**Background**

We build industrial robots that handle about 200 kg. Each robot turns on its base through a hollow-shaft speed reducer, with all cables and hoses passing up its middle. We buy these reducers by tender under a framework contract. They come bare; we add motor, brake, centre gear, cable tube and grease.

**Goals**

- Ratio 35.61 from our centre gear to the output.
- 3,136 N m at 15 rpm, 7,840 N m in starts, 25 rpm at most.
- Carry the robot without another bearing: 20,580 N m tilting moment and 29,400 N thrust.
- Lost motion of 1 minute of arc at most, at 3% of rated torque.
- 6,000 hours at rated torque and speed.
- Clear bore of at least 120 mm.

**Constraints**

- Height at most 160 mm, mass at most 90 kg.
- Frame: 440 mm spigot bore and 16 M12 screws on a 416 mm circle, tightened to 129 N m from the input side.
- Robot column: nine M16 bolts on a 250 mm circle, in three even groups, 29 degrees apart within a group, tightened to 319 N m from the input side. Its spigot is 180 mm, with six M6 screws on a 160 mm circle for the cable tube. An O-ring 315 x 4 mm seals the face.
- Our centre gear has 78 teeth, module 2, 20 degrees. Its 150 mm journal needs support in the reducer.
- Our frame closes the input side, which shares the grease. The reducer must keep grease in on the output side.
- Surroundings from -10 to 60 °C.
- 5,000 units a year, at no more than €2,800 each.

---

**What a start and a leaning robot ask**

At the rated point the centre gear needs 3,136 / 35.61 = 88 N m, and in a start 7,840 / 35.61 = 220 N m, before friction. The frame's 16 screws each give about 129 / (0.2 x 0.012) = 54 kN. With friction of 0.15 they hold 16 x 54 x 0.15 x 0.208 = 27 kN m, well above the starting torque. The tilting moment pulls on the worst of them with 4 x 20,580 / (16 x 0.416) = 12 kN.

Lost motion is the hard target. One minute of arc at a radius of 180 mm is 0.05 mm, for every gap in the drive together.

**Many small contacts round a wide hole**

A planetary gear passes its torque through a few teeth at the output, where backlash of 0.1 mm alone would break the limit. A cycloid disc rolling in a ring of pins shares the load among many pins.

A single eccentric in the middle would have to surround the cable bore. It would need a bearing of well over 120 mm bore, and a further set of output rollers with its own play. I use three small crankshafts round the bore instead. They drive the discs and also take the torque out to the carrier.

Two discs run on opposite throws. One disc of the same total mass, about 13 kg, would shake the robot with 13 x 0.0023 x 157² = 740 N at top speed.

**Splitting 35.61 between gears and pins**

With the case held, the ratio is 1 + pins x gear teeth / 78, so pins times teeth must be 2,700. Both tooth counts should divide by three, so that all three cranks stand alike.

- 54 teeth and 50 pins put the cranks at 132 mm. A 55 mm circlip groove there leaves 3 mm of iron under the main bearing.
- 36 teeth and 75 pins put them at 114 mm, where the 52 mm bearing bore breaks into the column's 180 mm recess.
- 45 teeth and 60 pins put them at 123 mm, with at least 5 mm of iron to the recess. The ratio is 35.615.

The gears stand on a 15-tooth spline. Three gear teeth go to each spline tooth, so a gear is in time however it is put on. Backlash of 0.1 mm in this stage is divided by 60 and costs 0.1 / 45 / 60 rad, or 0.13 minutes.

**Pins, lobes and the gap between them**

The pins are 10 mm thick on a 365 mm circle, and the eccentricity is 2.3 mm. In a start each disc takes 3,920 N m. The most loaded pin sees about 4 x 3,920 / (60 x 0.136) = 1.9 kN, which is some 900 MPa against a flat flank 16.85 mm wide. That calls for hardened steel on both sides: 100Cr6 pins and carburised 16MnCr5 discs.

The lobes are generated slightly small. This leaves 0.019 mm at the roots and 0.007 mm where the torque passes. Free play from that is 2 x 0.007 / 136 rad, or 0.35 minutes.

These gaps also choose the case material. An aluminium case at -10 °C would shrink 12e-6 x 182.5 x 30 = 0.066 mm more than the discs and jam them. Ductile iron expands nearly as steel does.

**Cranks that carry the torque out**

In a start each roller set takes 7,840 / (3 x 0.123 x 2) = 10.6 kN from the output torque. Turning the eccentric adds 42.3 / 2 / 0.0023 = 9.2 kN. When the two line up, the load is about 20 kN.

Rollers 9 mm thick run straight on the 38 mm eccentric and in the 56 mm disc bore, which saves two rings and their play. With a capacity of 58 kN and an estimated equivalent load of 7.1 kN, one set has a basic life of (58 / 7.1)^(10/3) x 10⁶ / (60 x 900) = 20,000 hours. Taper roller bearings 33205 hold each crank on both sides of its eccentrics.

**The robot's weight within 160 mm**

A slewing ring stacked outside the carrier would add its own width; 26 mm more would make the reducer 168 mm high. I set two angular contact ball bearings, 325 x 390 mm, round the two halves of the carrier, back to back. At 40 degrees their pressure centres lie 2 x (32 + 179 x tan 40°) = 364 mm apart, so the tilting moment becomes a radial load of 57 kN on each. They take thrust either way. Lips on the outer rings keep the pins in their grooves, and the inner rings guide the discs.

**A carrier closed by the customer's own bolts**

The carrier is two iron castings joined by nine posts, which pass through windows in the discs. Each M16 bolt runs down through a post, so it clamps both halves and the column together. Nine bolts at 319 / (0.2 x 0.016) = 100 kN hold 9 x 100 x 0.15 x 0.125 = 17 kN m. Three M10 screws and three dowels keep the halves together until then.

**Making 5,000 a year for the price**

The case and both carrier halves are sand cast in ductile iron, where forged steel rings would need far more cutting. Their cast pockets take out about 6 kg; without these the mass would stand almost at its limit. The castings need draft, and ground seats for the bearings. The pin grooves are bored last, from the ground bearing seat.

The discs are forged with their windows, milled, carburised and ground. Their lobes stand a quarter pitch off a crank bore, so one kind of disc serves at both levels, the lower one turned over. The cranks are forged, turned, hobbed, carburised and ground; the gears are forged, broached, hobbed and carburised. Pins are cropped, hardened, ground and sorted. The crank washers are stamped, and the preload spacer is laser cut.

Ball, taper and roller bearings, seal, circlips, shims, screws and dowels are bought. The main bearings, roller sets and lip seal are made to order. The seal is nitrile, which suits grease and the temperature range. A thin 150 x 180 mm ball bearing in the bore's mouth supports the centre gear. The reducer has no wiring; cables and hoses go through the customer's tube.

**Building up from the output face**

The lower crank bearings and lower main bearing go into the output carrier, and the case over it. Then follow the lower washers, disc and roller sets, the cranks, the upper roller sets, disc and washers, and the pins. The upper main bearing, a spacer ground to the measured stack, and the holding flange close the unit.

Dowels and screws come next, then the upper crank bearings, each with a picked shim that sets its preload. The centre bearing goes in before the gears, which overhang it. The lip seal is pressed in from below.

For service the gears come off after one circlip each. The dowels have M6 threads for drawing them.

**Check against the brief**

- Ratio: met, 35.615.
- Rated and starting torque: to be tested. The bolts have margin by the sums above. So do the gears: each carries 220 / (3 x 0.078) = 940 N in a start. That is about 4 x 940 / (10 x 2) = 190 MPa at the tooth root and 610 MPa on the flank, where carburised steel endures some 430 and 1,500 MPa. The roller contacts need proof.
- 25 rpm: to be tested. The mesh runs free only until the discs are about 5 K warmer than the case (0.007 / (11.5e-6 x 182.5 x 0.655), where 0.655 is the share of the growth that closes the gap). A heat run must settle the pin grade.
- Tilting moment and thrust: to be tested on the main bearings.
- Lost motion: to be tested. I estimate 0.9 minutes with graded pins and rollers, and position errors can use up the rest, so every unit is measured. If the heat run asks for thinner pins, each grade of 0.002 mm adds 0.1 minutes; gear backlash or roller play must then shrink by as much.
- Life: to be tested. I estimate 6,100 to 8,200 hours for all crank bearings with clean grease, but only 2,800 hours of basic life, which misses the 6,000. This is the weakest point. To reach 6,000 without counting on clean grease, roller sets and taper bearings need (6,000 / 2,800)^0.3 = 1.26 times the capacity, which isn't in the model yet.
- Clear bore: met, 138 mm for at least 120.
- Height: met, 142 mm of 160.
- Mass: met, 79.4 kg specified and 83.3 kg summed piece by piece, of 90.
- Frame, column and centre gear: met at the given sizes, with a 440 mm spigot, M12 on 416 mm, M16 on 250 mm, a 180 mm recess and a 150 mm bearing bore.
- Grease kept in on the output side: to be tested.
- -10 to 60 °C: to be tested with the heat run.
- 5,000 a year: the processes are chosen for it; capacity is to be tested.
- Price: not costed; quotes must be summed against €2,800 before release. Iron castings, one kind of disc, and alike cranks and gears serve it.

design.py (build123d, millimetres) builds the pieces and their assembly, and ends with product, the parts list, where each made piece names the folder of its shop programs. Its other words: bodies: what moves as one, the first standing still; joins: how the copies of a body hold; joints: a tree, each at 0 in the pose drawn; loops: pins that close a linkage; couples: gears, screws, belts and cables; order: each copy with the way it comes from, and how far; show: about six seconds of the product at work; stands: false if it is held, hung or bolted down; mounted: what a wall, door or bench holds; part_of: the larger machine; yearly: how many are made in a year; spec: the ratings, loads, sizes and flows of such a product; tolerances: datums, sizes and fits that matter, by piece. Part 1 of 2:

FILE: design.py
"""Hollow-shaft two-stage cycloidal reducer for a robot's base axis: size 320C, ratio 35.61.

A centre gear of the host turns three spur gears. Their crankshafts make two cycloid discs orbit in a ring of
60 pins, and the carrier that holds the cranks turns once for 60 of their turns. Heights count from the output face.
"""
import functools
import math

from build123d import *


# First stage
MODULE = 2
GEAR_TEETH = 45
CENTRE_TEETH = 78  # the host's centre gear, which is not sold with the reducer
PRESSURE_ANGLE = 20
GEAR_BACKLASH = 0.1
GEAR_WIDTH = 10
GEAR_Z = 127.5  # underside
GEAR_GROOVE_R, GEAR_GROOVE_ARC, GEAR_GROOVE_DEPTH = 17.5, 5, 1  # ring groove round the hub
GEAR_EDGE = 0.4
GEAR_TIP_R = MODULE * (GEAR_TEETH + 2) / 2
GEAR_ROOT_R = MODULE * (GEAR_TEETH - 2.5) / 2
CRANKS = 3
CRANK_R = MODULE * (GEAR_TEETH + CENTRE_TEETH) / 2  # from the main axis to each crank

# Involute spline between crank and spur gear. Three gear teeth go to a spline tooth, so the gear is in time however it is put on.
SPLINE_MODULE, SPLINE_TEETH, SPLINE_SHIFT = 1.25, GEAR_TEETH // 3, 0.6
SPLINE_ANGLE = 25
SPLINE_D, SPLINE_EDGE = 22, 0.8
SPLINE_ROOT_R = SPLINE_MODULE * (SPLINE_TEETH - 2.5 + 2 * SPLINE_SHIFT) / 2
SPLINE_BORE, SPLINE_MAJOR = 19, 22.4  # in the gear
SPLINE_PLAY = 0.02  # off the shaft's teeth; both halves are carburised, and paired by their size over pins

# Second stage. Pins, roller sets, spline and gear teeth share the 1 minute of arc of lost motion that the class allows.
PINS = 60
LOBES = PINS - 1
PIN_R = 182.5  # radius of the pin circle
PIN_D, PIN_LENGTH, PIN_EDGE = 10, 37.7, 0.5  # 0.3 of end play between the main bearings
PIN_PLAY = 0.004  # off the pin
CIRCLE_CORRECTION, PIN_CORRECTION = 0.035, 0.02  # the lobes are generated from a pin circle and a pin so much less in radius: running clearance, least where the torque passes
ECCENTRICITY = 2.3
TIP_RELIEF = 0.4  # the tips carry little torque and are cut back
LOBE_TIP_R = PIN_R + ECCENTRICITY - PIN_D / 2 - TIP_RELIEF
LOBE_PHASE = -90 / LOBES  # a quarter pitch off a crank bore: turned over, the same disc runs half a lobe later
MID_Z = 66  # where the two discs meet; main and crank bearings are symmetric about it
DISC_ROOM = 17
DISC_WIDTH = DISC_ROOM - 0.15  # the pair floats by 0.3 between the main bearings' inner rings
DISC_BORE, DISC_EDGE = 152, 1.5
DISC_HOLE_D, DISC_HOLE_R, DISC_HOLE_ANGLE = 6.6, 161, 10  # grease holes, by which the disc is also clamped for its lobes
TIMING_HOLE = 20  # angle of a seventh hole, which tells a disc's first crank bore and which face is up

# Ratings: 3136 N m at 15 rpm, 25 rpm at most
START_TORQUE, TILTING_MOMENT, THRUST, TOP_RPM = 7840, 20580, 29400, 25  # N m, N m, N

# Main bearings: angular contact, back to back; heights from the plane between the discs
MAIN_BORE, MAIN_OD = 325, 390
MAIN_BALLS, MAIN_BALL_D, MAIN_BALL_R, MAIN_BALL_H = 50, 20, 179, 32
MAIN_INNER_H, MAIN_INNER_RIB_R, MAIN_INNER_NOSE_R = 43.5, 175, 169  # the raceway runs 26 degrees past the contact, up to the rib
MAIN_OUTER_FOOT, MAIN_OUTER_H, MAIN_OUTER_MOUTH_R, MAIN_OUTER_ROUND = 19, 38.5, 189, 3
MAIN_LIP_R, MAIN_LIP_H = 175, 17.3  # the lip that keeps the pins in their grooves
CAGE_CROWN, CAGE_IN, CAGE_OUT = 12.5, 0, 5  # from a ball's middle: the top of the cage, and its two edges
CAGE_SECTION = [(-8, -12), (-5, -12), (6, 0.5), (6, 8.5), (CAGE_OUT, CAGE_CROWN), (CAGE_IN, CAGE_CROWN), (0.5, 5), (-8, -7)]
CAGE_PLAY, CAGE_SLOT_WIDTH, CAGE_SLOT_DEPTH = 0.1, 2.4, 2
RACE_PLAY = 0.02
MAIN_GRIP = 0.07
MAIN_SEAT, MAIN_SPIGOT = MAIN_OD - MAIN_GRIP, MAIN_BORE + MAIN_GRIP
SPACER_OD, SPACER_BORE, SPACER_T = 343, 325.5, 3.6  # ground to suit the measured stack, 3.4 to 3.8: it sets the main bearings' preload

CASE_OD, CASE_TOP, CASE_BOTTOM, CASE_EDGE = 440, 101, 8, 1.5  # the outside is the host's h7 spigot
CASE_FLANGE_Z, LUG_Z = 66, 37.5  # undersides of the flange and of the lugs
LUGS, LUG_WIDTH, LUG_DRAFT, LUG_FILLET = 16, 30, 2.5, 4
CASE_WALL_R = 207  # cast wall between the lugs
SKIRT_D = 406
DRAIN_D = 6.6  # holes between the posts: the carrier is clamped by them
CASE_BOLT_R, CASE_THREAD, CASE_THREAD_DEPTH, CASE_TAP_DRILL, CASE_DRILL_DEPTH = 208, 12, 24, 10.2, 30  # M12, blind, so that no grease gets out
CASE_COUNTERSINK = 1
BAND_R = PIN_R + 0.5  # the pin grooves are a little under half round
BAND_HOLES, BAND_HOLE_D, BAND_HOLE_R = 4, 5.5, 189.5  # the case is clamped by them for its grooves; both ends lie in the grease space
SEAL_BORE, SEAL_OD, SEAL_WIDTH = 350, 392, 12  # built as DIN 3760 type A, but slimmer than its sizes
SEAL_WALL, SEAL_GRIP, SEAL_LIP_GRIP = 3.5, 0.7, 1  # the jacket is 0.7 over its H8 bore, as DIN 3760 asks, and the lip 1 a side into its track
SEAL_LIP = [(3.6, SEAL_WALL), (3, 5), (3.6, 6.5), (3.6, 9), (4.3, 10.5), (2.8, 11.3), (-SEAL_LIP_GRIP, 8.6), (2.2, 3.4), (2.6, 0)]  # from the track
GARTER_AT, GARTER_D = (4, 7.9), 1.8
SEAL_RAMP, SEAL_RAMP_ANGLE = 3, 30  # leads the lip onto its track

# Output carrier
CARRIER_BORE, CARRIER_BORE_EDGE = 138, 3
CARRIER_TOP = 46.5
CARRIER_SHOULDER_Z = MID_Z - MAIN_INNER_H
JOINT_Z = 2 * MID_Z - CARRIER_TOP  # where the holding flange sits on the posts
PILOT_D, PILOT_DEPTH = 180, 25  # H7 recess for the host's spigot and cable tube
TUBE_SCREWS, TUBE_SCREW_R, TUBE_THREAD, TUBE_THREAD_DEPTH, TUBE_TAP_DRILL, TUBE_DRILL_DEPTH = 6, 80, 6, 10, 5, 14  # M6
O_RING_R, O_RING_WIDTH, O_RING_DEPTH = 160, 5.4, 3.1  # face groove for the host's O-ring 315 x 4, squeezed 22%
POST_IN_R, POST_OUT_R, POST_CRANK_R, POST_CORNER = 101, 149, 36.5, 8  # milled all round
POST_END = 23  # the posts beside a crank are round toward it, so that the discs' wall at each roller set thickens to both sides
POST_FILLET = 3
WINDOW_GAP = ECCENTRICITY + 0.5  # between a post and the discs' windows
SPOKE_WIDTH = 15  # the discs' spokes pass between the posts and tie the lobed rim to the hub
POST_ANGLE = 180 / CRANKS  # a group of three posts stands midway between two cranks
BOLT_R, BOLT_HOLE, BOLT_STEP = 125, 18, 29  # a hole through each post for the host's M16 bolts
SCREW_R, SCREW_ANGLE = 120, 39  # a screw at one end of each group of posts, a dowel at the other
SCREW_D, SCREW_LENGTH, SCREW_HEAD_D, SCREW_KEY, SCREW_HOLE = 10, 40, 16, 8, 11  # ISO 4762 M10, class 12.9, 70 N m with thread lock
SCREW_THREAD_DEPTH, SCREW_TAP_DRILL, SCREW_DRILL_DEPTH = 20, 8.5, 25
COUNTERBORE_D, SCREW_SEAT_Z = 17.5, 109
DOWEL_D, DOWEL_LENGTH, DOWEL_DEPTH = 10, 30, 17
PULL_THREAD, PULL_THREAD_DEPTH, PULL_TAP_DRILL, PULL_DRILL_DEPTH = 6, 10, 5, 16  # M6 in its end, by which it is drawn
DOWEL_OVERSIZE, DOWEL_HOLE, DOWEL_HOLE_DEPTH = 0.01, 9.98, 19  # m6, in holes that are jig-ground with the crank bores
DOWEL_DRILL, DOWEL_DRILL_DEPTH = 9.7, 22
DOWEL_TOP = JOINT_Z - DOWEL_DEPTH + DOWEL_LENGTH
RELIEF_IN_R, RELIEF_OUT_R, RELIEF_DEPTH = 100, 150, 26  # cast pockets in the output face
RELIEF_WEB, RELIEF_DRAFT = 30, 2  # iron left round each bolt hole, in the plate and in its post
RECESS_D, RECESS_Z, RECESS_FILLET = 17, 40.5, 2  # cast between the posts, for the heads of the clamping screws

# Holding flange
FLANGE_OD, FLANGE_TOP = 338, 125
FLANGE_BORE = 164
CENTRE_SHOULDER_D, CENTRE_RELIEF = 172, 2  # the shoulder touches the centre bearing's outer ring only
FLANGE_SHOULDER_Z = MID_Z + MAIN_INNER_H + SPACER_T
POCKET_IN_R, POCKET_OUT_R, POCKET_CRANK_R, POCKET_CORNER = 95, 145, 33, 10
POCKET_FLOOR, POCKET_DRAFT, POCKET_FILLET = 110, 5, 4
BOSS_D, BOSS_TOP, BOSS_NECK, BOSS_DRAFT, BOSS_ROUND = 43, 113.5, 30, 15, 1.5
PAD_ANGLE, RIB_WIDTH = 24, 7  # screw pads begin at this angle from the pocket's middle
SEAT_Z, SEAT_D = 112, 32  # spot faces
CENTRE_BORE, CENTRE_OD, CENTRE_WIDTH, CENTRE_BALLS, CENTRE_BALL_D = 150, 180, 18, 36, 8
CENTRE_GRIP = 0.06
CENTRE_SEAT = CENTRE_OD - CENTRE_GRIP

# Crankshaft and its bearings
JOURNAL_D, TAPER_OD, TAPER_WIDTH, TAPER_CONE_WIDTH, TAPER_CUP_WIDTH = 25, 52, 22, 22, 18  # ISO 355 33205, C 47 kN
TAPER_ROLLERS, TAPER_ANGLE, TAPER_LEAN = 18, 13.2, 11.4  # slopes of the cup's raceway and of the rollers
TAPER_APEX, TAPER_REACH = -86.2, 98.5  # where the rollers' axes meet, and how far from there the rollers lie
JOURNAL_GRIP, CUP_GRIP = 0.015, 0.01  # the cups are a light push fit, so that they settle on shim and circlip
CUP_SEAT = TAPER_OD - CUP_GRIP
CUP_MOUTH = 52.3  # the upper cup drops through this as far as the circlip's groove
SHIM_BORE, SHIM_OD, SHIM_T = 42, 51.8, 1.5  # DIN 988 42 x 52, picked from 1.2 to 1.8 in steps of 0.02: it sets the taper bearings' preload
ECCENTRIC_D, NEEDLE_OD, NEEDLE_WIDTH, NEEDLES = 38, 56, 16.8, 14  # C 58 kN each
NEEDLE_LENGTH, NEEDLE_CAGE = 14.8, 6  # the rollers' length, and the depth of the cage's rims
NEEDLE_PLAY = 0.006  # across the bore; the sets come with rollers in grades of 0.002, picked for the gauged bore and eccentric
WAIST_D, WAIST_T = 31, 2  # a round groove between the eccentrics, where the wheel runs out
WASHER_OD, WASHER_BORE, WASHER_T = 50, 25.4, 1.8  # guides the roller set's cage
BORE_CLIP_T, BORE_CLIP_GROOVE, BORE_CLIP_SLOT = 2, 55, 2.15  # DIN 472 52 x 2
BORE_CLIP_LUG, BORE_CLIP_BACK, BORE_CLIP_EYE, BORE_CLIP_GAP = 6.7, 4.7, 2.5, 7.6
CONE_H = DISC_ROOM + WASHER_T  # from the middle to a cone's back
CUP_H = CONE_H + TAPER_WIDTH  # and to a cup's back
LOWER_GROOVE_Z = MID_Z - CUP_H - BORE_CLIP_T  # the lower walls of the two circlip grooves
UPPER_GROOVE_Z = MID_Z + CUP_H + SHIM_T + BORE_CLIP_T - BORE_CLIP_SLOT
CRANK_BOTTOM, CRANK_TOP = MID_Z - CUP_H, 142
NECK_D, NECK_Z, SPLINE_Z = 17, MID_Z + CUP_H + 1, 124.5  # the neck lets the hob run out
NECK_CONE, NECK_RAMP = 4, 3  # lengths of its two slopes
CRANK_EDGE = 0.5
INDEX_D, INDEX_R, INDEX_DEPTH = 3, 7.5, 6  # a hole in the short end, toward the upper throw: throws and spline are all clocked from it
UNDERCUT_R, UNDERCUT_DEPTH = 0.8, 0.6  # at each ground shoulder
CENTRE_HOLE_D, CENTRE_HOLE_ANGLE = 4, 60
CENTRE_HOLE_DEPTH = CENTRE_HOLE_D / 2 / math.tan(math.radians(CENTRE_HOLE_ANGLE / 2))
SHAFT_CLIP_T, SHAFT_CLIP_GROOVE, SHAFT_CLIP_SLOT = 1.2, 21, 1.3  # DIN 471 22 x 1.2
SHAFT_CLIP_LUG, SHAFT_CLIP_BACK, SHAFT_CLIP_EYE, SHAFT_CLIP_GAP = 4.2, 2.8, 2, 3.6

LEAD_IN = 1  # on bearing seats and spigots
HOLE_EDGE = 0.5
DRILL_POINT = 140

CARRIER_ANGLE = -31  # of the first crank
CRANK_ANGLE = -LOBES * (CARRIER_ANGLE + LOBE_PHASE) % 360  # of the upper eccentrics: the mesh decides it
CLIP_ANGLE, CAGE_ANGLE = -20, -1.6

UP = (Align.CENTER, Align.CENTER, Align.MIN)


def polar(radius, angle):
    return radius * math.cos(math.radians(angle)), radius * math.sin(math.radians(angle))


CRANK_ANGLES = [360 * k / CRANKS for k in range(CRANKS)]
POST_ANGLES = [a + POST_ANGLE for a in CRANK_ANGLES]
CRANK_SPOTS = [polar(CRANK_R, a) for a in CRANK_ANGLES]
BOLT_SPOTS = [polar(BOLT_R, a + k * BOLT_STEP) for a in POST_ANGLES for k in (-1, 0, 1)]
SCREW_SPOTS = [polar(SCREW_R, a - SCREW_ANGLE) for a in POST_ANGLES]
DOWEL_SPOTS = [polar(SCREW_R, a + SCREW_ANGLE) for a in POST_ANGLES]
RELIEF_ANGLES = [a + k * BOLT_STEP / 2 for a in POST_ANGLES for k in (-1, 1)]
DRAIN_SPOTS = [polar(BOLT_R, a) for a in RELIEF_ANGLES]
TUBE_SPOTS = [polar(TUBE_SCREW_R, 360 * (k + 0.5) / TUBE_SCREWS) for k in range(TUBE_SCREWS)]
CASE_BOLT_SPOTS = [polar(CASE_BOLT_R, 360 * k / LUGS) for k in range(LUGS)]
DISC_HOLE_SPOTS = [polar(DISC_HOLE_R, a + k * DISC_HOLE_ANGLE) for a in CRANK_ANGLES for k in (-1, 1)]
TIMING_SPOT = polar(DISC_HOLE_R, TIMING_HOLE)
PIN_SPOTS = [polar(PIN_R, 360 * k / PINS) for k in range(PINS)]
BAND_HOLE_SPOTS = [polar(BAND_HOLE_R, 360 * k / BAND_HOLES + 180 / PINS) for k in range(BAND_HOLES)]


def turned(*points):
    """A body of revolution about Z through (radius, z) points."""
    with BuildPart() as body:
        with BuildSketch(Plane.XZ):
            Polygon(*points, align=None)
        revolve(axis=Axis.Z)
    return body.part


def drilled(face_z, way, d, depth, edge, core=None, core_depth=None):
    """The room of a blind hole that enters a face at face_z and runs up (way 1) or down (-1); core is a thread's tap drill."""
    core, core_depth = core or d, core_depth or depth
    point = core / 2 / math.tan(math.radians(DRILL_POINT / 2))
    steps = [(d / 2, depth), (core / 2, depth)] if core < d else []
    section = [(0, 0), (d / 2 + edge, 0), (d / 2, edge), *steps, (core / 2, core_depth), (0, core_depth + point)]
    return turned(*[(r, face_z + way * h) for r, h in section])


def bored(z0, z1, d, edge0, edge1):
    """The room of a through hole from z0 up to z1, with a chamfer at each mouth that has an edge."""
    low = [(d / 2 + edge0, z0), (d / 2, z0 + edge0)] if edge0 else [(d / 2, z0)]
    high = [(d / 2, z1 - edge1), (d / 2 + edge1, z1)] if edge1 else [(d / 2, z1)]
    return turned((0, z0), *low, *high, (0, z1))


def kidney(inner, outer, crank_gap, corner):
    """The outline between two cranks, symmetric about +X, that posts, windows and pockets share."""
    with BuildSketch() as outline:
        Circle(outer)
        Circle(inner, mode=Mode.SUBTRACT)
        Polygon((0, 0), polar(3 * outer, -POST_ANGLE), polar(3 * outer, POST_ANGLE), align=None, mode=Mode.INTERSECT)
        with Locations(polar(CRANK_R, -POST_ANGLE), polar(CRANK_R, POST_ANGLE)):
            Circle(crank_gap, mode=Mode.SUBTRACT)
        fillet(outline.vertices(), corner)
    return outline.sketch


def drafted(outline, z, height, angle):
    """An outline at z, drawn up (or down) by height; its walls lean in by angle, or out if that is negative."""
    with BuildPart() as body:
        extrude(Pos(0, 0, z) * outline, amount=abs(height), dir=(0, 0, math.copysign(1, height)))
        walls = [face for face in body.faces() if abs(face.normal_at().Z) < 0.5]
        draft(walls, Plane((0, 0, z), z_dir=(0, 0, math.copysign(1, height))), angle)
    return body.part


def flank_angle(radius, module, teeth, pressure, play, shift=0):
    """Half the angle that an involute tooth fills at a radius."""
    pitch_r = module * teeth / 2
    base_r = pitch_r * math.cos(math.radians(pressure))
    involute = lambda r: math.tan(math.acos(base_r / r)) - math.acos(base_r / r)
    thickness = module * (math.pi / 2 + 2 * shift * math.tan(math.radians(pressure))) - play
    return math.degrees(thickness / (2 * pitch_r) + involute(pitch_r) - involute(max(radius, base_r)))


def toothed(module, teeth, pressure, root_r, tip_r, play, root_fillet=0, shift=0):
    """The outline of an involute wheel with a tooth on +X."""
    radii = (root_r, (root_r + tip_r) / 2, tip_r)
    halves = [flank_angle(r, module, teeth, pressure, play, shift) for r in radii]
    pitch = 360 / teeth
    with BuildSketch() as outline:
        with BuildLine():
            for k in range(teeth):
                rising = [polar(r, k * pitch - half) for r, half in zip(radii, halves)]
                falling = [polar(r, k * pitch + half) for r, half in zip(radii, halves)]
                ThreePointArc(*rising)
                ThreePointArc(rising[-1], polar(tip_r, k * pitch), falling[-1])
                ThreePointArc(*falling)
                ThreePointArc(falling[0], polar(root_r, (k + 0.5) * pitch), polar(root_r, (k + 1) * pitch - halves[0]))
        make_face()
        if root_fillet:
            fillet([v for v in outline.vertices() if math.hypot(v.X, v.Y) < radii[1]], root_fillet)
    return outline.sketch


def lobe_point(lobe, stock=0):
    """A point of the disc's flank: the trochoid of the pin centres, offset by the pin, both corrected. Whole numbers are roots."""
    t, circle_r, pin_r = 2 * math.pi * lobe / LOBES, PIN_R - CIRCLE_CORRECTION, PIN_D / 2 - PIN_CORRECTION
    path = circle_r * complex(math.cos(t), math.sin(t)) - ECCENTRICITY * complex(math.cos(PINS * t), math.sin(PINS * t))
    normal = circle_r * complex(math.cos(t), math.sin(t)) - PINS * ECCENTRICITY * complex(math.cos(PINS * t), math.sin(PINS * t))
    point = (path - (pin_r - stock) * normal / abs(normal)) * complex(*polar(1, LOBE_PHASE))
    return point.real, point.imag


@functools.cache
def lug_pocket():
    """The cast pocket between two lugs, about +X."""
    half = 180 / LUGS
    with BuildSketch() as outline:
        Polygon((0, 0), polar(CASE_OD / 2 + 20, -half), polar(CASE_OD / 2 + 20, half), align=None)
        Circle(CASE_WALL_R, mode=Mode.SUBTRACT)
        with PolarLocations(CASE_WALL_R, 2, -half, 4 * half):
            Rectangle(80, LUG_WIDTH, mode=Mode.SUBTRACT)
        fillet(outline.vertices(), LUG_FILLET + 1)
    with BuildPart() as pocket:
        add(drafted(outline.sketch, CASE_FLANGE_Z, LUG_Z - CASE_FLANGE_Z - 6, -LUG_DRAFT))
        fillet(pocket.faces().sort_by(Axis.Z)[-1].edges(), LUG_FILLET)
    return pocket.part


def make_case():
    seat_r, seal_r, outer_r, skirt_r = MAIN_SEAT / 2, SEAL_OD / 2, CASE_OD / 2, SKIRT_D / 2
    seal_z = CASE_BOTTOM + SEAL_WIDTH
    with BuildPart() as case:
        with BuildSketch(Plane.XZ):
            Polygon((seal_r + LEAD_IN, CASE_BOTTOM), (skirt_r - LEAD_IN, CASE_BOTTOM), (skirt_r, CASE_BOTTOM + LEAD_IN), (skirt_r, LUG_Z),
                    (outer_r, LUG_Z), (outer_r, CASE_TOP - CASE_EDGE), (outer_r - CASE_EDGE, CASE_TOP),
                    (seat_r + LEAD_IN, CASE_TOP), (seat_r, CASE_TOP - LEAD_IN), (seat_r, MID_Z + MAIN_OUTER_FOOT),
                    (BAND_R, MID_Z + MAIN_OUTER_FOOT), (BAND_R, MID_Z - MAIN_OUTER_FOOT),  # band for the pins
                    (seat_r, MID_Z - MAIN_OUTER_FOOT), (seat_r, seal_z + HOLE_EDGE), (seat_r + HOLE_EDGE, seal_z), (seal_r, seal_z),
                    (seal_r, CASE_BOTTOM + LEAD_IN), align=None)
        revolve(axis=Axis.Z)
        with PolarLocations(0, LUGS, 180 / LUGS):
            add(lug_pocket(), mode=Mode.SUBTRACT)
        with Locations(*PIN_SPOTS):
            add(bored(MID_Z - MAIN_OUTER_FOOT, MID_Z + MAIN_OUTER_FOOT, PIN_D, 0, HOLE_EDGE), mode=Mode.SUBTRACT)  # half-round grooves
        with Locations(*BAND_HOLE_SPOTS):
            add(bored(MID_Z - MAIN_OUTER_FOOT, MID_Z + MAIN_OUTER_FOOT, BAND_HOLE_D, 0, 0), mode=Mode.SUBTRACT)
        with Locations(*CASE_BOLT_SPOTS):
            add(drilled(CASE_TOP, -1, CASE_THREAD, CASE_THREAD_DEPTH, CASE_COUNTERSINK, CASE_TAP_DRILL, CASE_DRILL_DEPTH), mode=Mode.SUBTRACT)
    return case.part


def between_bolts(web):
    """The wedge between two bolt holes, about +X, less a web along each."""
    half = BOLT_STEP / 2
    with BuildSketch() as wedge:
        Polygon((0, 0), polar(2 * BOLT_R, -half), polar(2 * BOLT_R, half), align=None)
        with PolarLocations(BOLT_R, 2, -half, 4 * half):
            Rectangle(3 * BOLT_R, web, mode=Mode.SUBTRACT)
    return wedge.sketch


def parted(gap, more):
    """The three outlines between two cranks, about +X, that posts and windows share: grown by more, with a gap between each two bolts."""
    with BuildSketch() as outline:
        add(kidney(POST_IN_R - more, POST_OUT_R + more, POST_CRANK_R - more, POST_END + more))
        with PolarLocations(0, 2, -BOLT_STEP / 2, 2 * BOLT_STEP):
            add(gap, mode=Mode.SUBTRACT)
        fillet([v for v in outline.vertices() if 1 < math.degrees(math.atan2(abs(v.Y), v.X)) < BOLT_STEP], POST_CORNER + more)
    return outline.sketch


def post_outline(more=0):
    """One group of the carrier's posts, about +X, grown all round by more."""
    return parted(between_bolts(RELIEF_WEB + 2 * more), more)


@functools.cache
def reliefs():
    """The cast pocket in the output face between two bolt holes, about +X, and the recess over it."""
    clear = 5
    with BuildSketch() as outline:
        add(between_bolts(RELIEF_WEB))
        Circle(RELIEF_OUT_R, mode=Mode.INTERSECT)
        Circle(RELIEF_IN_R, mode=Mode.SUBTRACT)
        fillet(outline.vertices(), POST_CORNER)
    with BuildSketch() as spot:
        with Locations((BOLT_R, 0)):
            Circle(RECESS_D / 2)
    with BuildPart() as pockets:
        add(drafted(outline.sketch, -clear, RELIEF_DEPTH + clear, RELIEF_DRAFT))
        fillet(pockets.faces().sort_by(Axis.Z)[-1].edges(), POCKET_FILLET)
        add(drafted(spot.sketch, CARRIER_TOP + clear, RECESS_Z - CARRIER_TOP - clear, POCKET_DRAFT))
        fillet(pockets.edges().filter_by_position(Axis.Z, RECESS_Z - 0.01, RECESS_Z + 0.01), RECESS_FILLET)
    return pockets.part


def with_posts(plate, posts):
    """The carrier's plate with its three groups of posts, blended in, and its pockets."""
    top = plate.bounding_box().max.Z
    with BuildPart() as body:
        add(plate)
        with PolarLocations(0, CRANKS, POST_ANGLE):
            add(posts)
        roots = [e for e in body.edges().filter_by_position(Axis.Z, top - 0.01, top + 0.01) if e.length < 2 * POST_OUT_R]
        fillet(roots, POST_FILLET)
        with Locations(*[Rot(0, 0, a) for a in RELIEF_ANGLES]):
            add(reliefs(), mode=Mode.SUBTRACT)
    return body.part


def make_output_carrier():
    bore_r, pilot_r, seal_r, seat_r = CARRIER_BORE / 2, PILOT_D / 2, SEAL_BORE / 2, MAIN_SPIGOT / 2
    groove_in, groove_out = O_RING_R - O_RING_WIDTH / 2, O_RING_R + O_RING_WIDTH / 2
    plate = turned((pilot_r + LEAD_IN, 0), (groove_in, 0), (groove_in, O_RING_DEPTH), (groove_out, O_RING_DEPTH), (groove_out, 0),
                   (seal_r - SEAL_RAMP, 0), (seal_r, SEAL_RAMP / math.tan(math.radians(SEAL_RAMP_ANGLE))), (seal_r, CARRIER_SHOULDER_Z),
                   (seat_r, CARRIER_SHOULDER_Z), (seat_r, CARRIER_TOP - LEAD_IN), (seat_r - LEAD_IN, CARRIER_TOP),
                   (bore_r + CARRIER_BORE_EDGE, CARRIER_TOP), (bore_r, CARRIER_TOP - CARRIER_BORE_EDGE),
                   (bore_r, PILOT_DEPTH), (pilot_r, PILOT_DEPTH), (pilot_r, LEAD_IN))
    with BuildPart() as posts:
        extrude(Pos(0, 0, CARRIER_TOP) * post_outline(), amount=JOINT_Z - CARRIER_TOP, dir=(0, 0, 1))
    with BuildPart() as carrier:
        add(with_posts(plate, posts.part))
        with Locations(*CRANK_SPOTS):
            add(bored(0, CARRIER_TOP, CUP_SEAT, LEAD_IN, LEAD_IN), mode=Mode.SUBTRACT)
            add(bored(LOWER_GROOVE_Z, LOWER_GROOVE_Z + BORE_CLIP_SLOT, BORE_CLIP_GROOVE, 0, 0), mode=Mode.SUBTRACT)
        with Locations(*BOLT_SPOTS):
            add(bored(0, JOINT_Z, BOLT_HOLE, HOLE_EDGE, HOLE_EDGE), mode=Mode.SUBTRACT)
        with Locations(*SCREW_SPOTS):
            add(drilled(JOINT_Z, -1, SCREW_D, SCREW_THREAD_DEPTH, HOLE_EDGE, SCREW_TAP_DRILL, SCREW_DRILL_DEPTH), mode=Mode.SUBTRACT)
        with Locations(*DOWEL_SPOTS):
            add(drilled(JOINT_Z, -1, DOWEL_HOLE, DOWEL_HOLE_DEPTH, HOLE_EDGE, DOWEL_DRILL, DOWEL_DRILL_DEPTH), mode=Mode.SUBTRACT)
        with Locations(*DRAIN_SPOTS):
            add(bored(0, JOINT_Z, DRAIN_D, 0, 0), mode=Mode.SUBTRACT)
        with Locations(*TUBE_SPOTS):
            add(drilled(PILOT_DEPTH, 1, TUBE_THREAD, TUBE_THREAD_DEPTH, HOLE_EDGE, TUBE_TAP_DRILL, TUBE_DRILL_DEPTH), mode=Mode.SUBTRACT)
    return carrier.part


@functools.cache
def flange_pocket():
    """One cast pocket of the holding flange, about +X, with three bosses, a screw pad, a dowel pad and a rib standing in it."""
    above = 5
    lean = above * math.tan(math.radians(POCKET_DRAFT))
    outline = kidney(POCKET_IN_R - lean, POCKET_OUT_R + lean, POCKET_CRANK_R - lean, POCKET_CORNER)
    with BuildSketch() as islands:
        Circle(POCKET_OUT_R + 15)
        Polygon((0, 0), polar(2 * POCKET_OUT_R, -PAD_ANGLE), polar(2 * POCKET_OUT_R, PAD_ANGLE), align=None, mode=Mode.SUBTRACT)
        Circle(POCKET_IN_R - 10)
        with PolarLocations(BOLT_R, 3, -BOLT_STEP, 3 * BOLT_STEP):
            Circle(BOSS_D / 2)
            Rectangle(BOSS_D, BOSS_NECK, align=(Align.MIN, Align.CENTER))
        Rectangle(BOLT_R, RIB_WIDTH, align=(Align.MIN, Align.CENTER))
        Circle(POCKET_OUT_R + 15, mode=Mode.INTERSECT)
    with BuildSketch() as floors:
        Circle(POCKET_OUT_R + 10)
        add(islands.sketch, mode=Mode.SUBTRACT)
        fillet(floors.vertices(), 3)
    with BuildPart() as step:
        with Locations((0, 0, BOSS_TOP)):
            Cylinder(POCKET_OUT_R + 30, FLANGE_TOP - BOSS_TOP + 2 * above, align=UP)
        for floor in floors.faces():
            add(drafted(floor, POCKET_FLOOR, BOSS_TOP - POCKET_FLOOR, -BOSS_DRAFT))
        fillet([e for e in step.edges().filter_by_position(Axis.Z, POCKET_FLOOR - 0.01, BOSS_TOP + 0.01)
                if abs(e.start_point().Z - e.end_point().Z) < 0.01 and e.length < POCKET_OUT_R], BOSS_ROUND)
    with BuildPart() as pocket:
        add(drafted(outline, FLANGE_TOP + above, POCKET_FLOOR - FLANGE_TOP - above - 0.5, POCKET_DRAFT))
        fillet(pocket.faces().sort_by(Axis.Z)[0].edges(), POCKET_FILLET + 1)
        add(step.part, mode=Mode.INTERSECT)
    return pocket.part


def make_holding_flange():
    bore_r, centre_r, rim_r, seat_r = FLANGE_BORE / 2, CENTRE_SEAT / 2, FLANGE_OD / 2, MAIN_SPIGOT / 2
    with BuildPart() as flange:
        with BuildSketch(Plane.XZ):
            Polygon((bore_r, JOINT_Z), (seat_r - LEAD_IN, JOINT_Z), (seat_r, JOINT_Z + LEAD_IN), (seat_r, FLANGE_SHOULDER_Z), (rim_r, FLANGE_SHOULDER_Z),
                    (rim_r, FLANGE_TOP - HOLE_EDGE), (rim_r - HOLE_EDGE, FLANGE_TOP), (centre_r + HOLE_EDGE, FLANGE_TOP), (centre_r, FLANGE_TOP - HOLE_EDGE),
                    (centre_r, FLANGE_TOP - CENTRE_WIDTH), (CENTRE_SHOULDER_D / 2, FLANGE_TOP - CENTRE_WIDTH),
                    (CENTRE_SHOULDER_D / 2, FLANGE_TOP - CENTRE_WIDTH - CENTRE_RELIEF), (bore_r, FLANGE_TOP - CENTRE_WIDTH - CENTRE_RELIEF), align=None)
        revolve(axis=Axis.Z)
        with PolarLocations(0, CRANKS, POST_ANGLE):
            add(flange_pocket(), mode=Mode.SUBTRACT)
        with Locations(*CRANK_SPOTS):
            add(bored(JOINT_Z, UPPER_GROOVE_Z, CUP_SEAT, LEAD_IN, 0), mode=Mode.SUBTRACT)
            add(bored(UPPER_GROOVE_Z, FLANGE_TOP, CUP_MOUTH, 0, LEAD_IN), mode=Mode.SUBTRACT)
            add(bored(UPPER_GROOVE_Z, UPPER_GROOVE_Z + BORE_CLIP_SLOT, BORE_CLIP_GROOVE, 0, 0), mode=Mode.SUBTRACT)
        with Locations(*BOLT_SPOTS):
            add(bored(SEAT_Z, FLANGE_TOP, SEAT_D, 0, 0), mode=Mode.SUBTRACT)
            add(bored(JOINT_Z, SEAT_Z, BOLT_HOLE, HOLE_EDGE, HOLE_EDGE), mode=Mode.SUBTRACT)
        with Locations(*SCREW_SPOTS):
            add(bored(SCREW_SEAT_Z, FLANGE_TOP, COUNTERBORE_D, 0, 0), mode=Mode.SUBTRACT)
            add(bored(JOINT_Z, SCREW_SEAT_Z, SCREW_HOLE, HOLE_EDGE, HOLE_EDGE), mode=Mode.SUBTRACT)
        with Locations(*DOWEL_SPOTS):
            add(bored(DOWEL_TOP, FLANGE_TOP, COUNTERBORE_D, 0, 0), mode=Mode.SUBTRACT)
            add(bored(JOINT_Z, DOWEL_TOP, DOWEL_HOLE, HOLE_EDGE, HOLE_EDGE), mode=Mode.SUBTRACT)
    return flange.part


def disc_windows(stock=0):
    """The windows through which a group of posts passes, about +X, with a spoke between each two."""
    with BuildSketch() as spoke:
        Rectangle(2 * BOLT_R, SPOKE_WIDTH + 2 * stock, align=(Align.MIN, Align.CENTER))
    return parted(spoke.sketch, WINDOW_GAP - stock)


LOBE_STEPS = [(1 - math.cos(math.pi * k / 24)) / 2 for k in range(25)]  # from root to root; closest where the flank bends most


def make_cycloid_disc():
    half = DISC_WIDTH / 2
    with BuildPart() as disc:
        with BuildSketch():
            with BuildLine():
                for k in range(LOBES):
                    Spline(*[lobe_point(k + s) for s in LOBE_STEPS])
            make_face()
            Circle(LOBE_TIP_R, mode=Mode.INTERSECT)
            with PolarLocations(0, CRANKS, POST_ANGLE):
                add(disc_windows(), mode=Mode.SUBTRACT)
            with Locations(*DISC_HOLE_SPOTS, TIMING_SPOT):
                Circle(DISC_HOLE_D / 2, mode=Mode.SUBTRACT)
        extrude(amount=half, both=True)
        add(bored(-half, half, DISC_BORE, DISC_EDGE, DISC_EDGE), mode=Mode.SUBTRACT)
        with Locations(*CRANK_SPOTS):
            add(bored(-half, half, NEEDLE_OD, HOLE_EDGE, HOLE_EDGE), mode=Mode.SUBTRACT)
    return disc.part


def make_ring_pin():
    with BuildPart() as pin:
        Cylinder((PIN_D - PIN_PLAY) / 2, PIN_LENGTH)
        chamfer(pin.edges().filter_by(GeomType.CIRCLE), PIN_EDGE)
    return pin.part


SHAFT_GROOVES = [GEAR_Z - SHAFT_CLIP_SLOT, GEAR_Z + GEAR_WIDTH]  # their lower walls


def crank_seat(radius, shoulder_z, end_z, edge):
    """A ground journal of the crank from a shoulder to its chamfered end, with an undercut at the shoulder."""
    way, floor_r = math.copysign(1, end_z - shoulder_z), radius - UNDERCUT_DEPTH
    with BuildPart() as body:
        with BuildSketch(Plane.XZ):
            Polygon((0, shoulder_z), (floor_r + UNDERCUT_R, shoulder_z), (radius, shoulder_z + way * UNDERCUT_R),
                    (radius, end_z - way * edge), (radius - edge, end_z), (0, end_z), align=None)
            with Locations((floor_r + UNDERCUT_R, shoulder_z + way * UNDERCUT_R)):
                Circle(UNDERCUT_R, mode=Mode.SUBTRACT)
        revolve(axis=Axis.Z)
    return body.part


def make_crankshaft():
    journal_r, throw_r, spline_r, neck_r = (JOURNAL_D + JOURNAL_GRIP) / 2, ECCENTRIC_D / 2, SPLINE_D / 2, NECK_D / 2
    with BuildPart() as crank:
        with BuildSketch(Plane.XZ):
            with Locations(((WAIST_D + WAIST_T) / 2, MID_Z)):
                Rectangle((WAIST_D + WAIST_T) / 2, WAIST_T, align=(Align.MAX, Align.CENTER))
                Circle(WAIST_T / 2, mode=Mode.SUBTRACT)
        revolve(axis=Axis.Z)
        for way, end_z in ((-1, CRANK_BOTTOM), (1, NECK_Z)):
            section = [(0, WAIST_T / 2), (throw_r, WAIST_T / 2), (throw_r, DISC_ROOM - CRANK_EDGE), (throw_r - CRANK_EDGE, DISC_ROOM), (0, DISC_ROOM)]
            with Locations((way * ECCENTRICITY, 0)):  # the upper eccentric points along +X, as a spline tooth does
                add(turned(*[(r, MID_Z + way * h) for r, h in section]))
            add(crank_seat(journal_r, MID_Z + way * DISC_ROOM, end_z, CRANK_EDGE))
        add(turned((0, NECK_Z), (journal_r - CRANK_EDGE, NECK_Z), (neck_r, NECK_Z + NECK_CONE), (neck_r, SPLINE_Z - NECK_RAMP), (spline_r, SPLINE_Z),
                   (spline_r, CRANK_TOP - SPLINE_EDGE), (spline_r - SPLINE_EDGE, CRANK_TOP), (0, CRANK_TOP)))
        with BuildSketch(Plane.XY.offset(SPLINE_Z - NECK_RAMP)):
            Circle(journal_r)
            add(toothed(SPLINE_MODULE, SPLINE_TEETH, SPLINE_ANGLE, SPLINE_ROOT_R, spline_r + 0.3, SPLINE_PLAY, shift=SPLINE_SHIFT), mode=Mode.SUBTRACT)
        extrude(amount=CRANK_TOP - SPLINE_Z + NECK_RAMP, mode=Mode.SUBTRACT)
        for z in SHAFT_GROOVES:
            add(turned((SHAFT_CLIP_GROOVE / 2, z), (journal_r, z), (journal_r, z + SHAFT_CLIP_SLOT), (SHAFT_CLIP_GROOVE / 2, z + SHAFT_CLIP_SLOT)), mode=Mode.SUBTRACT)
        for end_z, way in ((CRANK_BOTTOM, 1), (CRANK_TOP, -1)):
            add(turned((0, end_z), (CENTRE_HOLE_D / 2, end_z), (0, end_z + way * CENTRE_HOLE_DEPTH)), mode=Mode.SUBTRACT)
        with Locations((INDEX_R, 0)):
            add(drilled(CRANK_BOTTOM, 1, INDEX_D, INDEX_DEPTH, HOLE_EDGE / 2), mode=Mode.SUBTRACT)
    return crank.part


def spline_hole():
    return toothed(SPLINE_MODULE, SPLINE_TEETH, SPLINE_ANGLE, SPLINE_BORE / 2, SPLINE_MAJOR / 2, 0, shift=SPLINE_SHIFT)


def make_spur_gear():
    with BuildPart() as gear:
        with BuildSketch(Plane.XZ):
            Polygon((0, 0), (GEAR_TIP_R - GEAR_EDGE, 0), (GEAR_TIP_R, GEAR_EDGE), (GEAR_TIP_R, GEAR_WIDTH - GEAR_EDGE), (GEAR_TIP_R - GEAR_EDGE, GEAR_WIDTH),
                    (0, GEAR_WIDTH), align=None)
            with Locations((GEAR_GROOVE_R, GEAR_WIDTH - GEAR_GROOVE_DEPTH + GEAR_GROOVE_ARC)):
                Circle(GEAR_GROOVE_ARC, mode=Mode.SUBTRACT)
        revolve(axis=Axis.Z)
        extrude(toothed(MODULE, GEAR_TEETH, PRESSURE_ANGLE, GEAR_ROOT_R, GEAR_TIP_R + 0.2, GEAR_BACKLASH, 0.3 * MODULE), amount=GEAR_WIDTH, dir=(0, 0, 1), mode=Mode.INTERSECT)
        extrude(spline_hole(), amount=GEAR_WIDTH, dir=(0, 0, 1), mode=Mode.SUBTRACT)
    return gear.part


def make_crank_washer():
    with BuildPart() as washer:
        with BuildSketch():
            Circle(WASHER_OD / 2)
            Circle(WASHER_BORE / 2, mode=Mode.SUBTRACT)
        extrude(amount=WASHER_T)
    return washer.part


def make_crank_shim():
    with BuildPart() as shim:
        with BuildSketch():
            Circle(SHIM_OD / 2)
            Circle(SHIM_BORE / 2, mode=Mode.SUBTRACT)
        extrude(amount=SHIM_T)
    return shim.part


def make_preload_spacer():
    with BuildPart() as spacer:
        with BuildSketch():
            Circle(SPACER_OD / 2)
            Circle(SPACER_BORE / 2, mode=Mode.SUBTRACT)
        extrude(amount=SPACER_T)
    return spacer.part


def main_ring(*section, rounded=None):
    """A ring of a main bearing, with its raceway and one corner that may be rounded; z = 0 is the plane between the discs."""
    with BuildPart() as ring:
        with BuildSketch(Plane.XZ) as outline:
            Polygon(*section, align=None)
            if rounded:
                fillet(outline.vertices().sort_by_distance(rounded)[0], MAIN_OUTER_ROUND)
            with Locations((MAIN_BALL_R, MAIN_BALL_H)):
                Circle(MAIN_BALL_D / 2 + RACE_PLAY, mode=Mode.SUBTRACT)
        revolve(axis=Axis.Z)
    return ring.part


def make_main_bearing_outer_ring():
    outer_r, lip_r = MAIN_OD / 2, PIN_R - PIN_D / 2 - 0.1
    return main_ring((MAIN_LIP_R, MAIN_LIP_H), (lip_r, MAIN_LIP_H), (lip_r, MAIN_OUTER_FOOT), (outer_r - LEAD_IN, MAIN_OUTER_FOOT), (outer_r, MAIN_OUTER_FOOT + LEAD_IN),
                     (outer_r, MAIN_OUTER_H), (MAIN_OUTER_MOUTH_R, MAIN_OUTER_H), (MAIN_OUTER_MOUTH_R - 0.2, MAIN_BALL_H),
                     (MAIN_BALL_R - 1, MAIN_BALL_H - 8), (MAIN_LIP_R, MAIN_OUTER_FOOT), rounded=(outer_r, MAIN_OUTER_H))


def make_main_bearing_inner_ring():
    bore_r = MAIN_BORE / 2
    return main_ring((bore_r + HOLE_EDGE, DISC_ROOM), (MAIN_INNER_NOSE_R, DISC_ROOM), (MAIN_INNER_NOSE_R + 0.2, MAIN_BALL_H), (MAIN_INNER_RIB_R, MAIN_BALL_H),
                     (MAIN_INNER_RIB_R, MAIN_INNER_H - HOLE_EDGE), (MAIN_INNER_RIB_R - HOLE_EDGE, MAIN_INNER_H),
                     (bore_r + LEAD_IN, MAIN_INNER_H), (bore_r, MAIN_INNER_H - LEAD_IN), (bore_r, DISC_ROOM + HOLE_EDGE))


def make_main_bearing_balls():
    with BuildPart() as balls:
        with Locations((0, 0, MAIN_BALL_H)):
            with PolarLocations(MAIN_BALL_R, MAIN_BALLS):
                Sphere(MAIN_BALL_D / 2)
    return balls.part


def make_main_bearing_cage():
    with BuildPart() as cage:
        with BuildSketch(Plane.XZ):
            with Locations((MAIN_BALL_R, MAIN_BALL_H)):
                Polygon(*CAGE_SECTION, align=None)
        revolve(axis=Axis.Z)
        with Locations((0, 0, MAIN_BALL_H)):
            with PolarLocations(MAIN_BALL_R, MAIN_BALLS):
                Sphere(MAIN_BALL_D / 2 + CAGE_PLAY, mode=Mode.SUBTRACT)
        with Locations((0, 0, MAIN_BALL_H + CAGE_CROWN)):
            with PolarLocations(MAIN_BALL_R + (CAGE_IN + CAGE_OUT) / 2, MAIN_BALLS, 180 / MAIN_BALLS):
                Box(CAGE_SLOT_WIDTH, MAIN_BALL_D - 1, 2 * CAGE_SLOT_DEPTH, mode=Mode.SUBTRACT)  # cored out between the balls
    return cage.part


CENTRE_BALL_R = (CENTRE_BORE + CENTRE_OD) / 4


def centre_ring(inner_r, outer_r):
    with BuildPart() as ring:
        with BuildSketch(Plane.XZ) as section:
            with Locations(((inner_r + outer_r) / 2, CENTRE_WIDTH / 2)):
                Rectangle(outer_r - inner_r, CENTRE_WIDTH)
            chamfer(section.vertices(), HOLE_EDGE)
            with Locations((CENTRE_BALL_R, CENTRE_WIDTH / 2)):
                Circle(CENTRE_BALL_D / 2 + RACE_PLAY, mode=Mode.SUBTRACT)
        revolve(axis=Axis.Z)
    return ring.part


def make_centre_bearing_outer_ring():
    return centre_ring(CENTRE_BALL_R + 0.35 * CENTRE_BALL_D, CENTRE_OD / 2)


def make_centre_bearing_inner_ring():
    return centre_ring(CENTRE_BORE / 2, CENTRE_BALL_R - 0.35 * CENTRE_BALL_D)


def make_centre_bearing_balls():
    with BuildPart() as balls:
        with Locations((0, 0, CENTRE_WIDTH / 2)):
            Cylinder(CENTRE_BALL_R + 1.5, 2)  # ribbon cage
            Cylinder(CENTRE_BALL_R - 1.5, 2, mode=Mode.SUBTRACT)
            with PolarLocations(CENTRE_BALL_R, CENTRE_BALLS):
                Sphere(CENTRE_BALL_D / 2)
    return balls.part


def make_crank_bearing_cup():
    slope = math.tan(math.radians(TAPER_ANGLE))
    outer_r = TAPER_OD / 2
    return turned((RACE_PLAY - TAPER_APEX * slope, 0), (outer_r - LEAD_IN, 0), (outer_r, LEAD_IN), (outer_r, TAPER_CUP_WIDTH - HOLE_EDGE),
                  (outer_r - HOLE_EDGE, TAPER_CUP_WIDTH), (RACE_PLAY + (TAPER_CUP_WIDTH - TAPER_APEX) * slope, TAPER_CUP_WIDTH))


def make_crank_bearing_cone():
    half = math.radians(TAPER_ANGLE - TAPER_LEAN)  # a roller's own taper
    slope = math.tan(math.radians(TAPER_LEAN) - half)
    length = 0.68 * TAPER_CONE_WIDTH
    front, low, high = (TAPER_WIDTH - share * TAPER_CONE_WIDTH for share in (1, 0.87, 0.19))  # the raceway lies between two ribs
    low_r, high_r = ((z - TAPER_APEX) * slope + 0.1 for z in (low, high))
    with BuildPart() as cone:
        add(turned((JOURNAL_D / 2, front), (low_r + 0.8, front), (low_r + 0.8, low), (low_r, low), (high_r, high), (high_r + 2.2, high),
                   (high_r + 2.2, TAPER_WIDTH), (JOURNAL_D / 2 + HOLE_EDGE, TAPER_WIDTH), (JOURNAL_D / 2, TAPER_WIDTH - HOLE_EDGE)))
        add(turned((low_r + 3.4, front + 1), (low_r + 4.2, front + 1), (high_r + 4.8, high + 1), (high_r + 4, high + 1)))  # cage
        with Locations(*[Rot(0, 0, 360 * k / TAPER_ROLLERS) * Pos(0, 0, TAPER_APEX) * Rot(0, TAPER_LEAN, 0) * Pos(0, 0, TAPER_REACH) for k in range(TAPER_ROLLERS)]):
            Cone((TAPER_REACH - length / 2) * math.tan(half), (TAPER_REACH + length / 2) * math.tan(half), length)
    return cone.part


def make_roller_set():
    middle_r, roller_d = (ECCENTRIC_D + NEEDLE_OD) / 4, (NEEDLE_OD - ECCENTRIC_D - NEEDLE_PLAY) / 2
    with BuildPart() as rollers:
        Cylinder(middle_r + NEEDLE_CAGE / 2, NEEDLE_WIDTH)  # cage
        Cylinder(middle_r - NEEDLE_CAGE / 2, NEEDLE_WIDTH, mode=Mode.SUBTRACT)
        with PolarLocations(middle_r, NEEDLES):
            Cylinder(roller_d / 2, NEEDLE_LENGTH)
    return rollers.part

def make_lip_seal():
    shaft_r, outer_r = SEAL_BORE / 2, (SEAL_OD + SEAL_GRIP) / 2
    with BuildPart() as seal:
        with BuildSketch(Plane.XZ):  # the lip's steep side faces the grease
            Polygon((outer_r - HOLE_EDGE, 0), (outer_r, HOLE_EDGE), (outer_r, SEAL_WIDTH - LEAD_IN), (outer_r - LEAD_IN, SEAL_WIDTH),
                    (outer_r - SEAL_WALL, SEAL_WIDTH), (outer_r - SEAL_WALL, SEAL_WALL), *[(shaft_r + r, z) for r, z in SEAL_LIP], align=None)
            with Locations((shaft_r + GARTER_AT[0], GARTER_AT[1])):
                Circle(GARTER_D / 2)
        revolve(axis=Axis.Z)
    return seal.part


def make_shaft_circlip():
    inner_r = SHAFT_CLIP_GROOVE / 2
    across = SHAFT_CLIP_GAP / 2 + SHAFT_CLIP_EYE
    with BuildPart() as ring:
        with BuildSketch() as flat:
            with Locations((0, 0.2 * SHAFT_CLIP_BACK)):
                Circle(inner_r + 0.8 * SHAFT_CLIP_BACK)  # it thins toward its lugs
            with Locations((-across, -0.6 * inner_r), (across, -0.6 * inner_r)):
                Rectangle(2 * SHAFT_CLIP_EYE, inner_r + SHAFT_CLIP_LUG, align=(Align.CENTER, Align.MAX))
            Circle(inner_r + SHAFT_CLIP_LUG, mode=Mode.INTERSECT)
            Circle(inner_r, mode=Mode.SUBTRACT)
            Rectangle(SHAFT_CLIP_GAP, inner_r + 2 * SHAFT_CLIP_LUG, align=(Align.CENTER, Align.MAX), mode=Mode.SUBTRACT)
            fillet(flat.vertices(), 0.15 * SHAFT_CLIP_BACK)
            down = math.sqrt((inner_r + SHAFT_CLIP_LUG - SHAFT_CLIP_EYE) ** 2 - across**2)
            with Locations((-across, -down), (across, -down)):
                Circle(SHAFT_CLIP_EYE / 2, mode=Mode.SUBTRACT)
        extrude(amount=SHAFT_CLIP_T)
    return ring.part


def make_bore_circlip():
    outer_r = BORE_CLIP_GROOVE / 2
    reach, across = outer_r - BORE_CLIP_LUG + BORE_CLIP_EYE, BORE_CLIP_GAP / 2 + BORE_CLIP_EYE
    turn = math.asin(across / reach)
    with BuildPart() as ring:
        with BuildSketch() as flat:
            Circle(outer_r + BORE_CLIP_BACK)
            with Locations((0, -0.2 * BORE_CLIP_BACK)):
                Circle(outer_r - 0.8 * BORE_CLIP_BACK, mode=Mode.SUBTRACT)  # it thins toward its lugs
            with Locations(Rot(0, 0, math.degrees(turn))):
                with Locations((-BORE_CLIP_GAP / 4, -outer_r)):
                    Rectangle(2 * BORE_CLIP_EYE + BORE_CLIP_GAP / 2, 2 * BORE_CLIP_LUG)
            mirror(about=Plane.YZ)
            Circle(outer_r, mode=Mode.INTERSECT)
            Rectangle(BORE_CLIP_GAP, 2 * outer_r, align=(Align.CENTER, Align.MAX), mode=Mode.SUBTRACT)
            fillet(flat.vertices(), 0.2 * BORE_CLIP_BACK)
            with Locations(*[(side * across, -reach * math.cos(turn)) for side in (-1, 1)]):
                Circle(BORE_CLIP_EYE / 2, mode=Mode.SUBTRACT)
        extrude(amount=BORE_CLIP_T)
    return ring.part


def make_carrier_screw():
    with BuildPart() as screw:
        Cylinder(SCREW_HEAD_D / 2, SCREW_D, align=UP)
        chamfer(screw.faces().sort_by(Axis.Z)[-1].edges(), LEAD_IN)
        with Locations((0, 0, -SCREW_LENGTH)):
            Cylinder(SCREW_D / 2, SCREW_LENGTH, align=UP)
        chamfer(screw.faces().sort_by(Axis.Z)[0].edges(), HOLE_EDGE)
        with BuildSketch(Plane.XY.offset(SCREW_D)):
            RegularPolygon(SCREW_KEY / 2, 6, major_radius=False)
        extrude(amount=-0.55 * SCREW_D, mode=Mode.SUBTRACT)
    return screw.part


def make_dowel():
    with BuildPart() as dowel:
        Cylinder((DOWEL_D + DOWEL_OVERSIZE) / 2, DOWEL_LENGTH, align=UP)
        chamfer(dowel.edges().filter_by(GeomType.CIRCLE), LEAD_IN)
        add(drilled(DOWEL_LENGTH, -1, PULL_THREAD, PULL_THREAD_DEPTH, HOLE_EDGE, PULL_TAP_DRILL, PULL_DRILL_DEPTH), mode=Mode.SUBTRACT)
    return dowel.part


CRANK_AXES = [polar(CRANK_R, CARRIER_ANGLE + a) for a in CRANK_ANGLES]
THROW = {"lower": polar(-ECCENTRICITY, CRANK_ANGLE), "upper": polar(ECCENTRICITY, CRANK_ANGLE)}
LEVEL = {"lower": -1, "upper": 1}

if __name__ == "__main__":
    carrier = Rot(0, 0, CARRIER_ANGLE)
    over = Rot(180, 0, 0)
    cranks = [Pos(x, y) * Rot(0, 0, CRANK_ANGLE) for x, y in CRANK_AXES]
    mains = [Pos(0, 0, MID_Z) * over, Pos(0, 0, MID_Z) * Rot(0, 0, CAGE_ANGLE)]
    tapers = [c * Pos(0, 0, MID_Z - CUP_H) for c in cranks] + [c * Pos(0, 0, MID_Z + CUP_H) * over for c in cranks]
    centre = Pos(0, 0, FLANGE_TOP - CENTRE_WIDTH)
    disc, pin, crankshaft, gear, washer = make_cycloid_disc(), make_ring_pin(), make_crankshaft(), make_spur_gear(), make_crank_washer()
    outer, inner, balls, cage = make_main_bearing_outer_ring(), make_main_bearing_inner_ring(), make_main_bearing_balls(), make_main_bearing_cage()
    cup, cone, rollers, shim = make_crank_bearing_cup(), make_crank_bearing_cone(), make_roller_set(), make_crank_shim()
    shaft_clip, bore_clip, screw, dowel = make_shaft_circlip(), make_bore_circlip(), make_carrier_screw(), make_dowel()
    assembly = Compound(children=[
        Location() * make_case(),  # Case-1
        carrier * make_output_carrier(),  # Output carrier-1
        carrier * make_holding_flange(),  # Holding flange-1
        Pos(*THROW["lower"], MID_Z - DISC_ROOM / 2) * carrier * over * disc,  # Cycloid disc-1
        Pos(*THROW["upper"], MID_Z + DISC_ROOM / 2) * carrier * disc,  # Cycloid disc-2
        *[Pos(x, y, MID_Z) * pin for x, y in PIN_SPOTS],  # Ring pin
        *[c * crankshaft for c in cranks],  # Crankshaft
        *[c * Pos(0, 0, GEAR_Z) * gear for c in cranks],  # Spur gear
        *[c * Pos(0, 0, z) * washer for z in (MID_Z - CONE_H, MID_Z + DISC_ROOM) for c in cranks],  # Crank washer
        Pos(0, 0, MID_Z + MAIN_INNER_H) * make_preload_spacer(),  # Preload spacer-1
        *[place * outer for place in mains],  # Main bearing outer ring
        *[place * inner for place in mains],  # Main bearing inner ring
        *[place * balls for place in mains],  # Main bearing balls
        *[place * cage for place in mains],  # Main bearing cage
        centre * make_centre_bearing_outer_ring(),  # Centre bearing outer ring-1
        centre * make_centre_bearing_inner_ring(),  # Centre bearing inner ring-1
        centre * make_centre_bearing_balls(),  # Centre bearing balls-1
        *[place * cup for place in tapers],  # Crank bearing cup
        *[place * cone for place in tapers],  # Crank bearing cone
        *[c * Pos(way * ECCENTRICITY, 0, MID_Z + way * DISC_ROOM / 2) * rollers for way in (-1, 1) for c in cranks],  # Roller set
        *[place * Pos(0, 0, -SHIM_T) * shim for place in tapers[CRANKS:]],  # Crank shim
        *[place * Pos(0, 0, -BORE_CLIP_T - SHIM_T * (k >= CRANKS)) * bore_clip for k, place in enumerate(tapers)],  # Bore circlip
        *[Pos(x, y, z) * Rot(0, 0, CLIP_ANGLE) * shaft_clip for z in (GEAR_Z - SHAFT_CLIP_T, GEAR_Z + GEAR_WIDTH) for x, y in CRANK_AXES],  # Shaft circlip
        *[carrier * Pos(x, y, SCREW_SEAT_Z) * screw for x, y in SCREW_SPOTS],  # Carrier screw
        *[carrier * Pos(x, y, JOINT_Z - DOWEL_DEPTH) * dowel for x, y in DOWEL_SPOTS],  # Dowel
        Pos(0, 0, CASE_BOTTOM) * make_lip_seal(),  # Lip seal-1
    ])


def copies(piece, *numbers):
    return [f"{piece}-{n}" for n in numbers]


def hinge(name, on, x=0, y=0, z=MID_Z):
    return {"name": name, "type": "hinge", "on": on, "moves": name, "at": [x, y, z], "axis": [0, 0, 1]}


def eccentric(crank, level):
    """The middle of one eccentric."""
    (x, y), (dx, dy) = CRANK_AXES[crank - 1], THROW[level]
    return [x + dx, y + dy, MID_Z + LEVEL[level] * DISC_ROOM / 2]


def main_bearing(n):
    return [f"Main bearing {part}-{n}" for part in ("outer ring", "inner ring", "balls", "cage")]


def bore_fit(spots, z, size="JS6", ra=0.4):
    """Jig-ground holes."""
    return [{"at": [x, y, z], "size": size, "position": 0.015, "ra": ra} for x, y in spots]


def seat_fit(d, z, position=0.015):
    return {"at": [d / 2, 0, z], "size": "JS5", "position": position, "ra": 0.4}


def put(names, way=1, travel=130):
    return {"put": names, "from": [0, 0, way], "travel": travel}


LOWER, UPPER = range(1, CRANKS + 1), range(CRANKS + 1, 2 * CRANKS + 1)  # copy numbers of what each crank has twice
DOWEL_WALL = polar(SCREW_R + DOWEL_HOLE / 2, POST_ANGLE + SCREW_ANGLE)  # the first dowel hole clocks both halves of the carrier
ALL_PINS = copies("Ring pin", *range(1, PINS + 1))
CENTRE_BEARING = [f"Centre bearing {part}-1" for part in ("outer ring", "inner ring", "balls")]
# The bearing and seal makers build the main bearings, roller sets and lip seal for reducers of this size; they are no stock sizes.
MAIN = "angular contact ball bearing 325 x 390 x 26.5, 40 degrees, with pin lip"
CENTRE = "thin section ball bearing 150 x 180 x 18, open, C3"
TAPER = "taper roller bearing 33205, 25 x 52 x 22"
HARD = "case-hardening steel 16MnCr5"

product = {
    "name": "Hollow-shaft cycloidal robot joint reducer 320C, ratio 35.61",
    "yearly": 5000,
    "part_of": "base axis of an industrial robot",
    "stands": False,
    "mounted": ["Case-1"],  # the host may as well hold the carrier and take the output from the case, at 34.61
    "pieces": {
        "Case": {"folder": "case", "material": "ductile iron", "finish": "machined steel"},
        "Output carrier": {"folder": "output_carrier", "material": "ductile iron", "finish": "machined steel",
                           "threads": [{"male": False, "d": SCREW_D, "pitch": 1.5, "from": [x, y, JOINT_Z], "to": [x, y, JOINT_Z - SCREW_THREAD_DEPTH]} for x, y in SCREW_SPOTS]},
        "Holding flange": {"folder": "holding_flange", "material": "ductile iron", "finish": "machined steel"},
        "Cycloid disc": {"folder": "cycloid_disc", "material": HARD, "finish": "ground steel"},
        "Ring pin": {"folder": "ring_pin", "material": "bearing steel 100Cr6", "finish": "ground steel"},
        "Crankshaft": {"folder": "crankshaft", "material": HARD, "finish": "ground steel"},
        "Spur gear": {"folder": "spur_gear", "material": HARD, "finish": "steel"},
        "Crank washer": {"folder": "crank_washer", "material": "steel C45", "finish": "ground steel"},
        "Preload spacer": {"folder": "preload_spacer", "material": "steel C45", "finish": "ground steel"},
        "Main bearing outer ring": {"bought": MAIN, "material": "bearing steel 100Cr6", "finish": "ground steel", "grams": 1670},
        "Main bearing inner ring": {"bought": MAIN, "material": "bearing steel 100Cr6", "finish": "ground steel", "grams": 1655},
        "Main bearing balls": {"bought": MAIN, "material": "bearing steel 100Cr6", "finish": "chrome", "grams": 1640},
        "Main bearing cage": {"bought": MAIN, "material": "PA6-GF30", "finish": "#33240c plastic", "grams": 100},
        "Centre bearing outer ring": {"bought": CENTRE, "material": "bearing steel 100Cr6", "finish": "ground steel", "grams": 343},
        "Centre bearing inner ring": {"bought": CENTRE, "material": "bearing steel 100Cr6", "finish": "ground steel", "grams": 302},
        "Centre bearing balls": {"bought": CENTRE, "material": "bearing steel balls in a steel cage", "finish": "chrome", "grams": 87},
        "Crank bearing cup": {"bought": TAPER, "material": "bearing steel 100Cr6", "finish": "ground steel", "grams": 76},
        "Crank bearing cone": {"bought": TAPER, "material": "bearing steel 100Cr6 ring and rollers, pressed steel cage", "finish": "ground steel", "grams": 144},
        "Roller set": {"bought": "needle roller bearing, roller and cage assembly K 38 x 56 x 17, rollers graded", "material": "bearing steel 100Cr6 rollers in a steel cage", "finish": "bright steel", "grams": 125},
        "Crank shim": {"bought": "shim ring 42 x 52 x 1.5, steel, DIN 988, ground in grades", "material": "hardened steel", "finish": "ground steel", "grams": 8.5},
        "Bore circlip": {"bought": "bore circlip DIN 472 52 x 2, groove 55 x 2.15", "material": "spring steel", "finish": "blackened spring steel", "grams": 8.2},
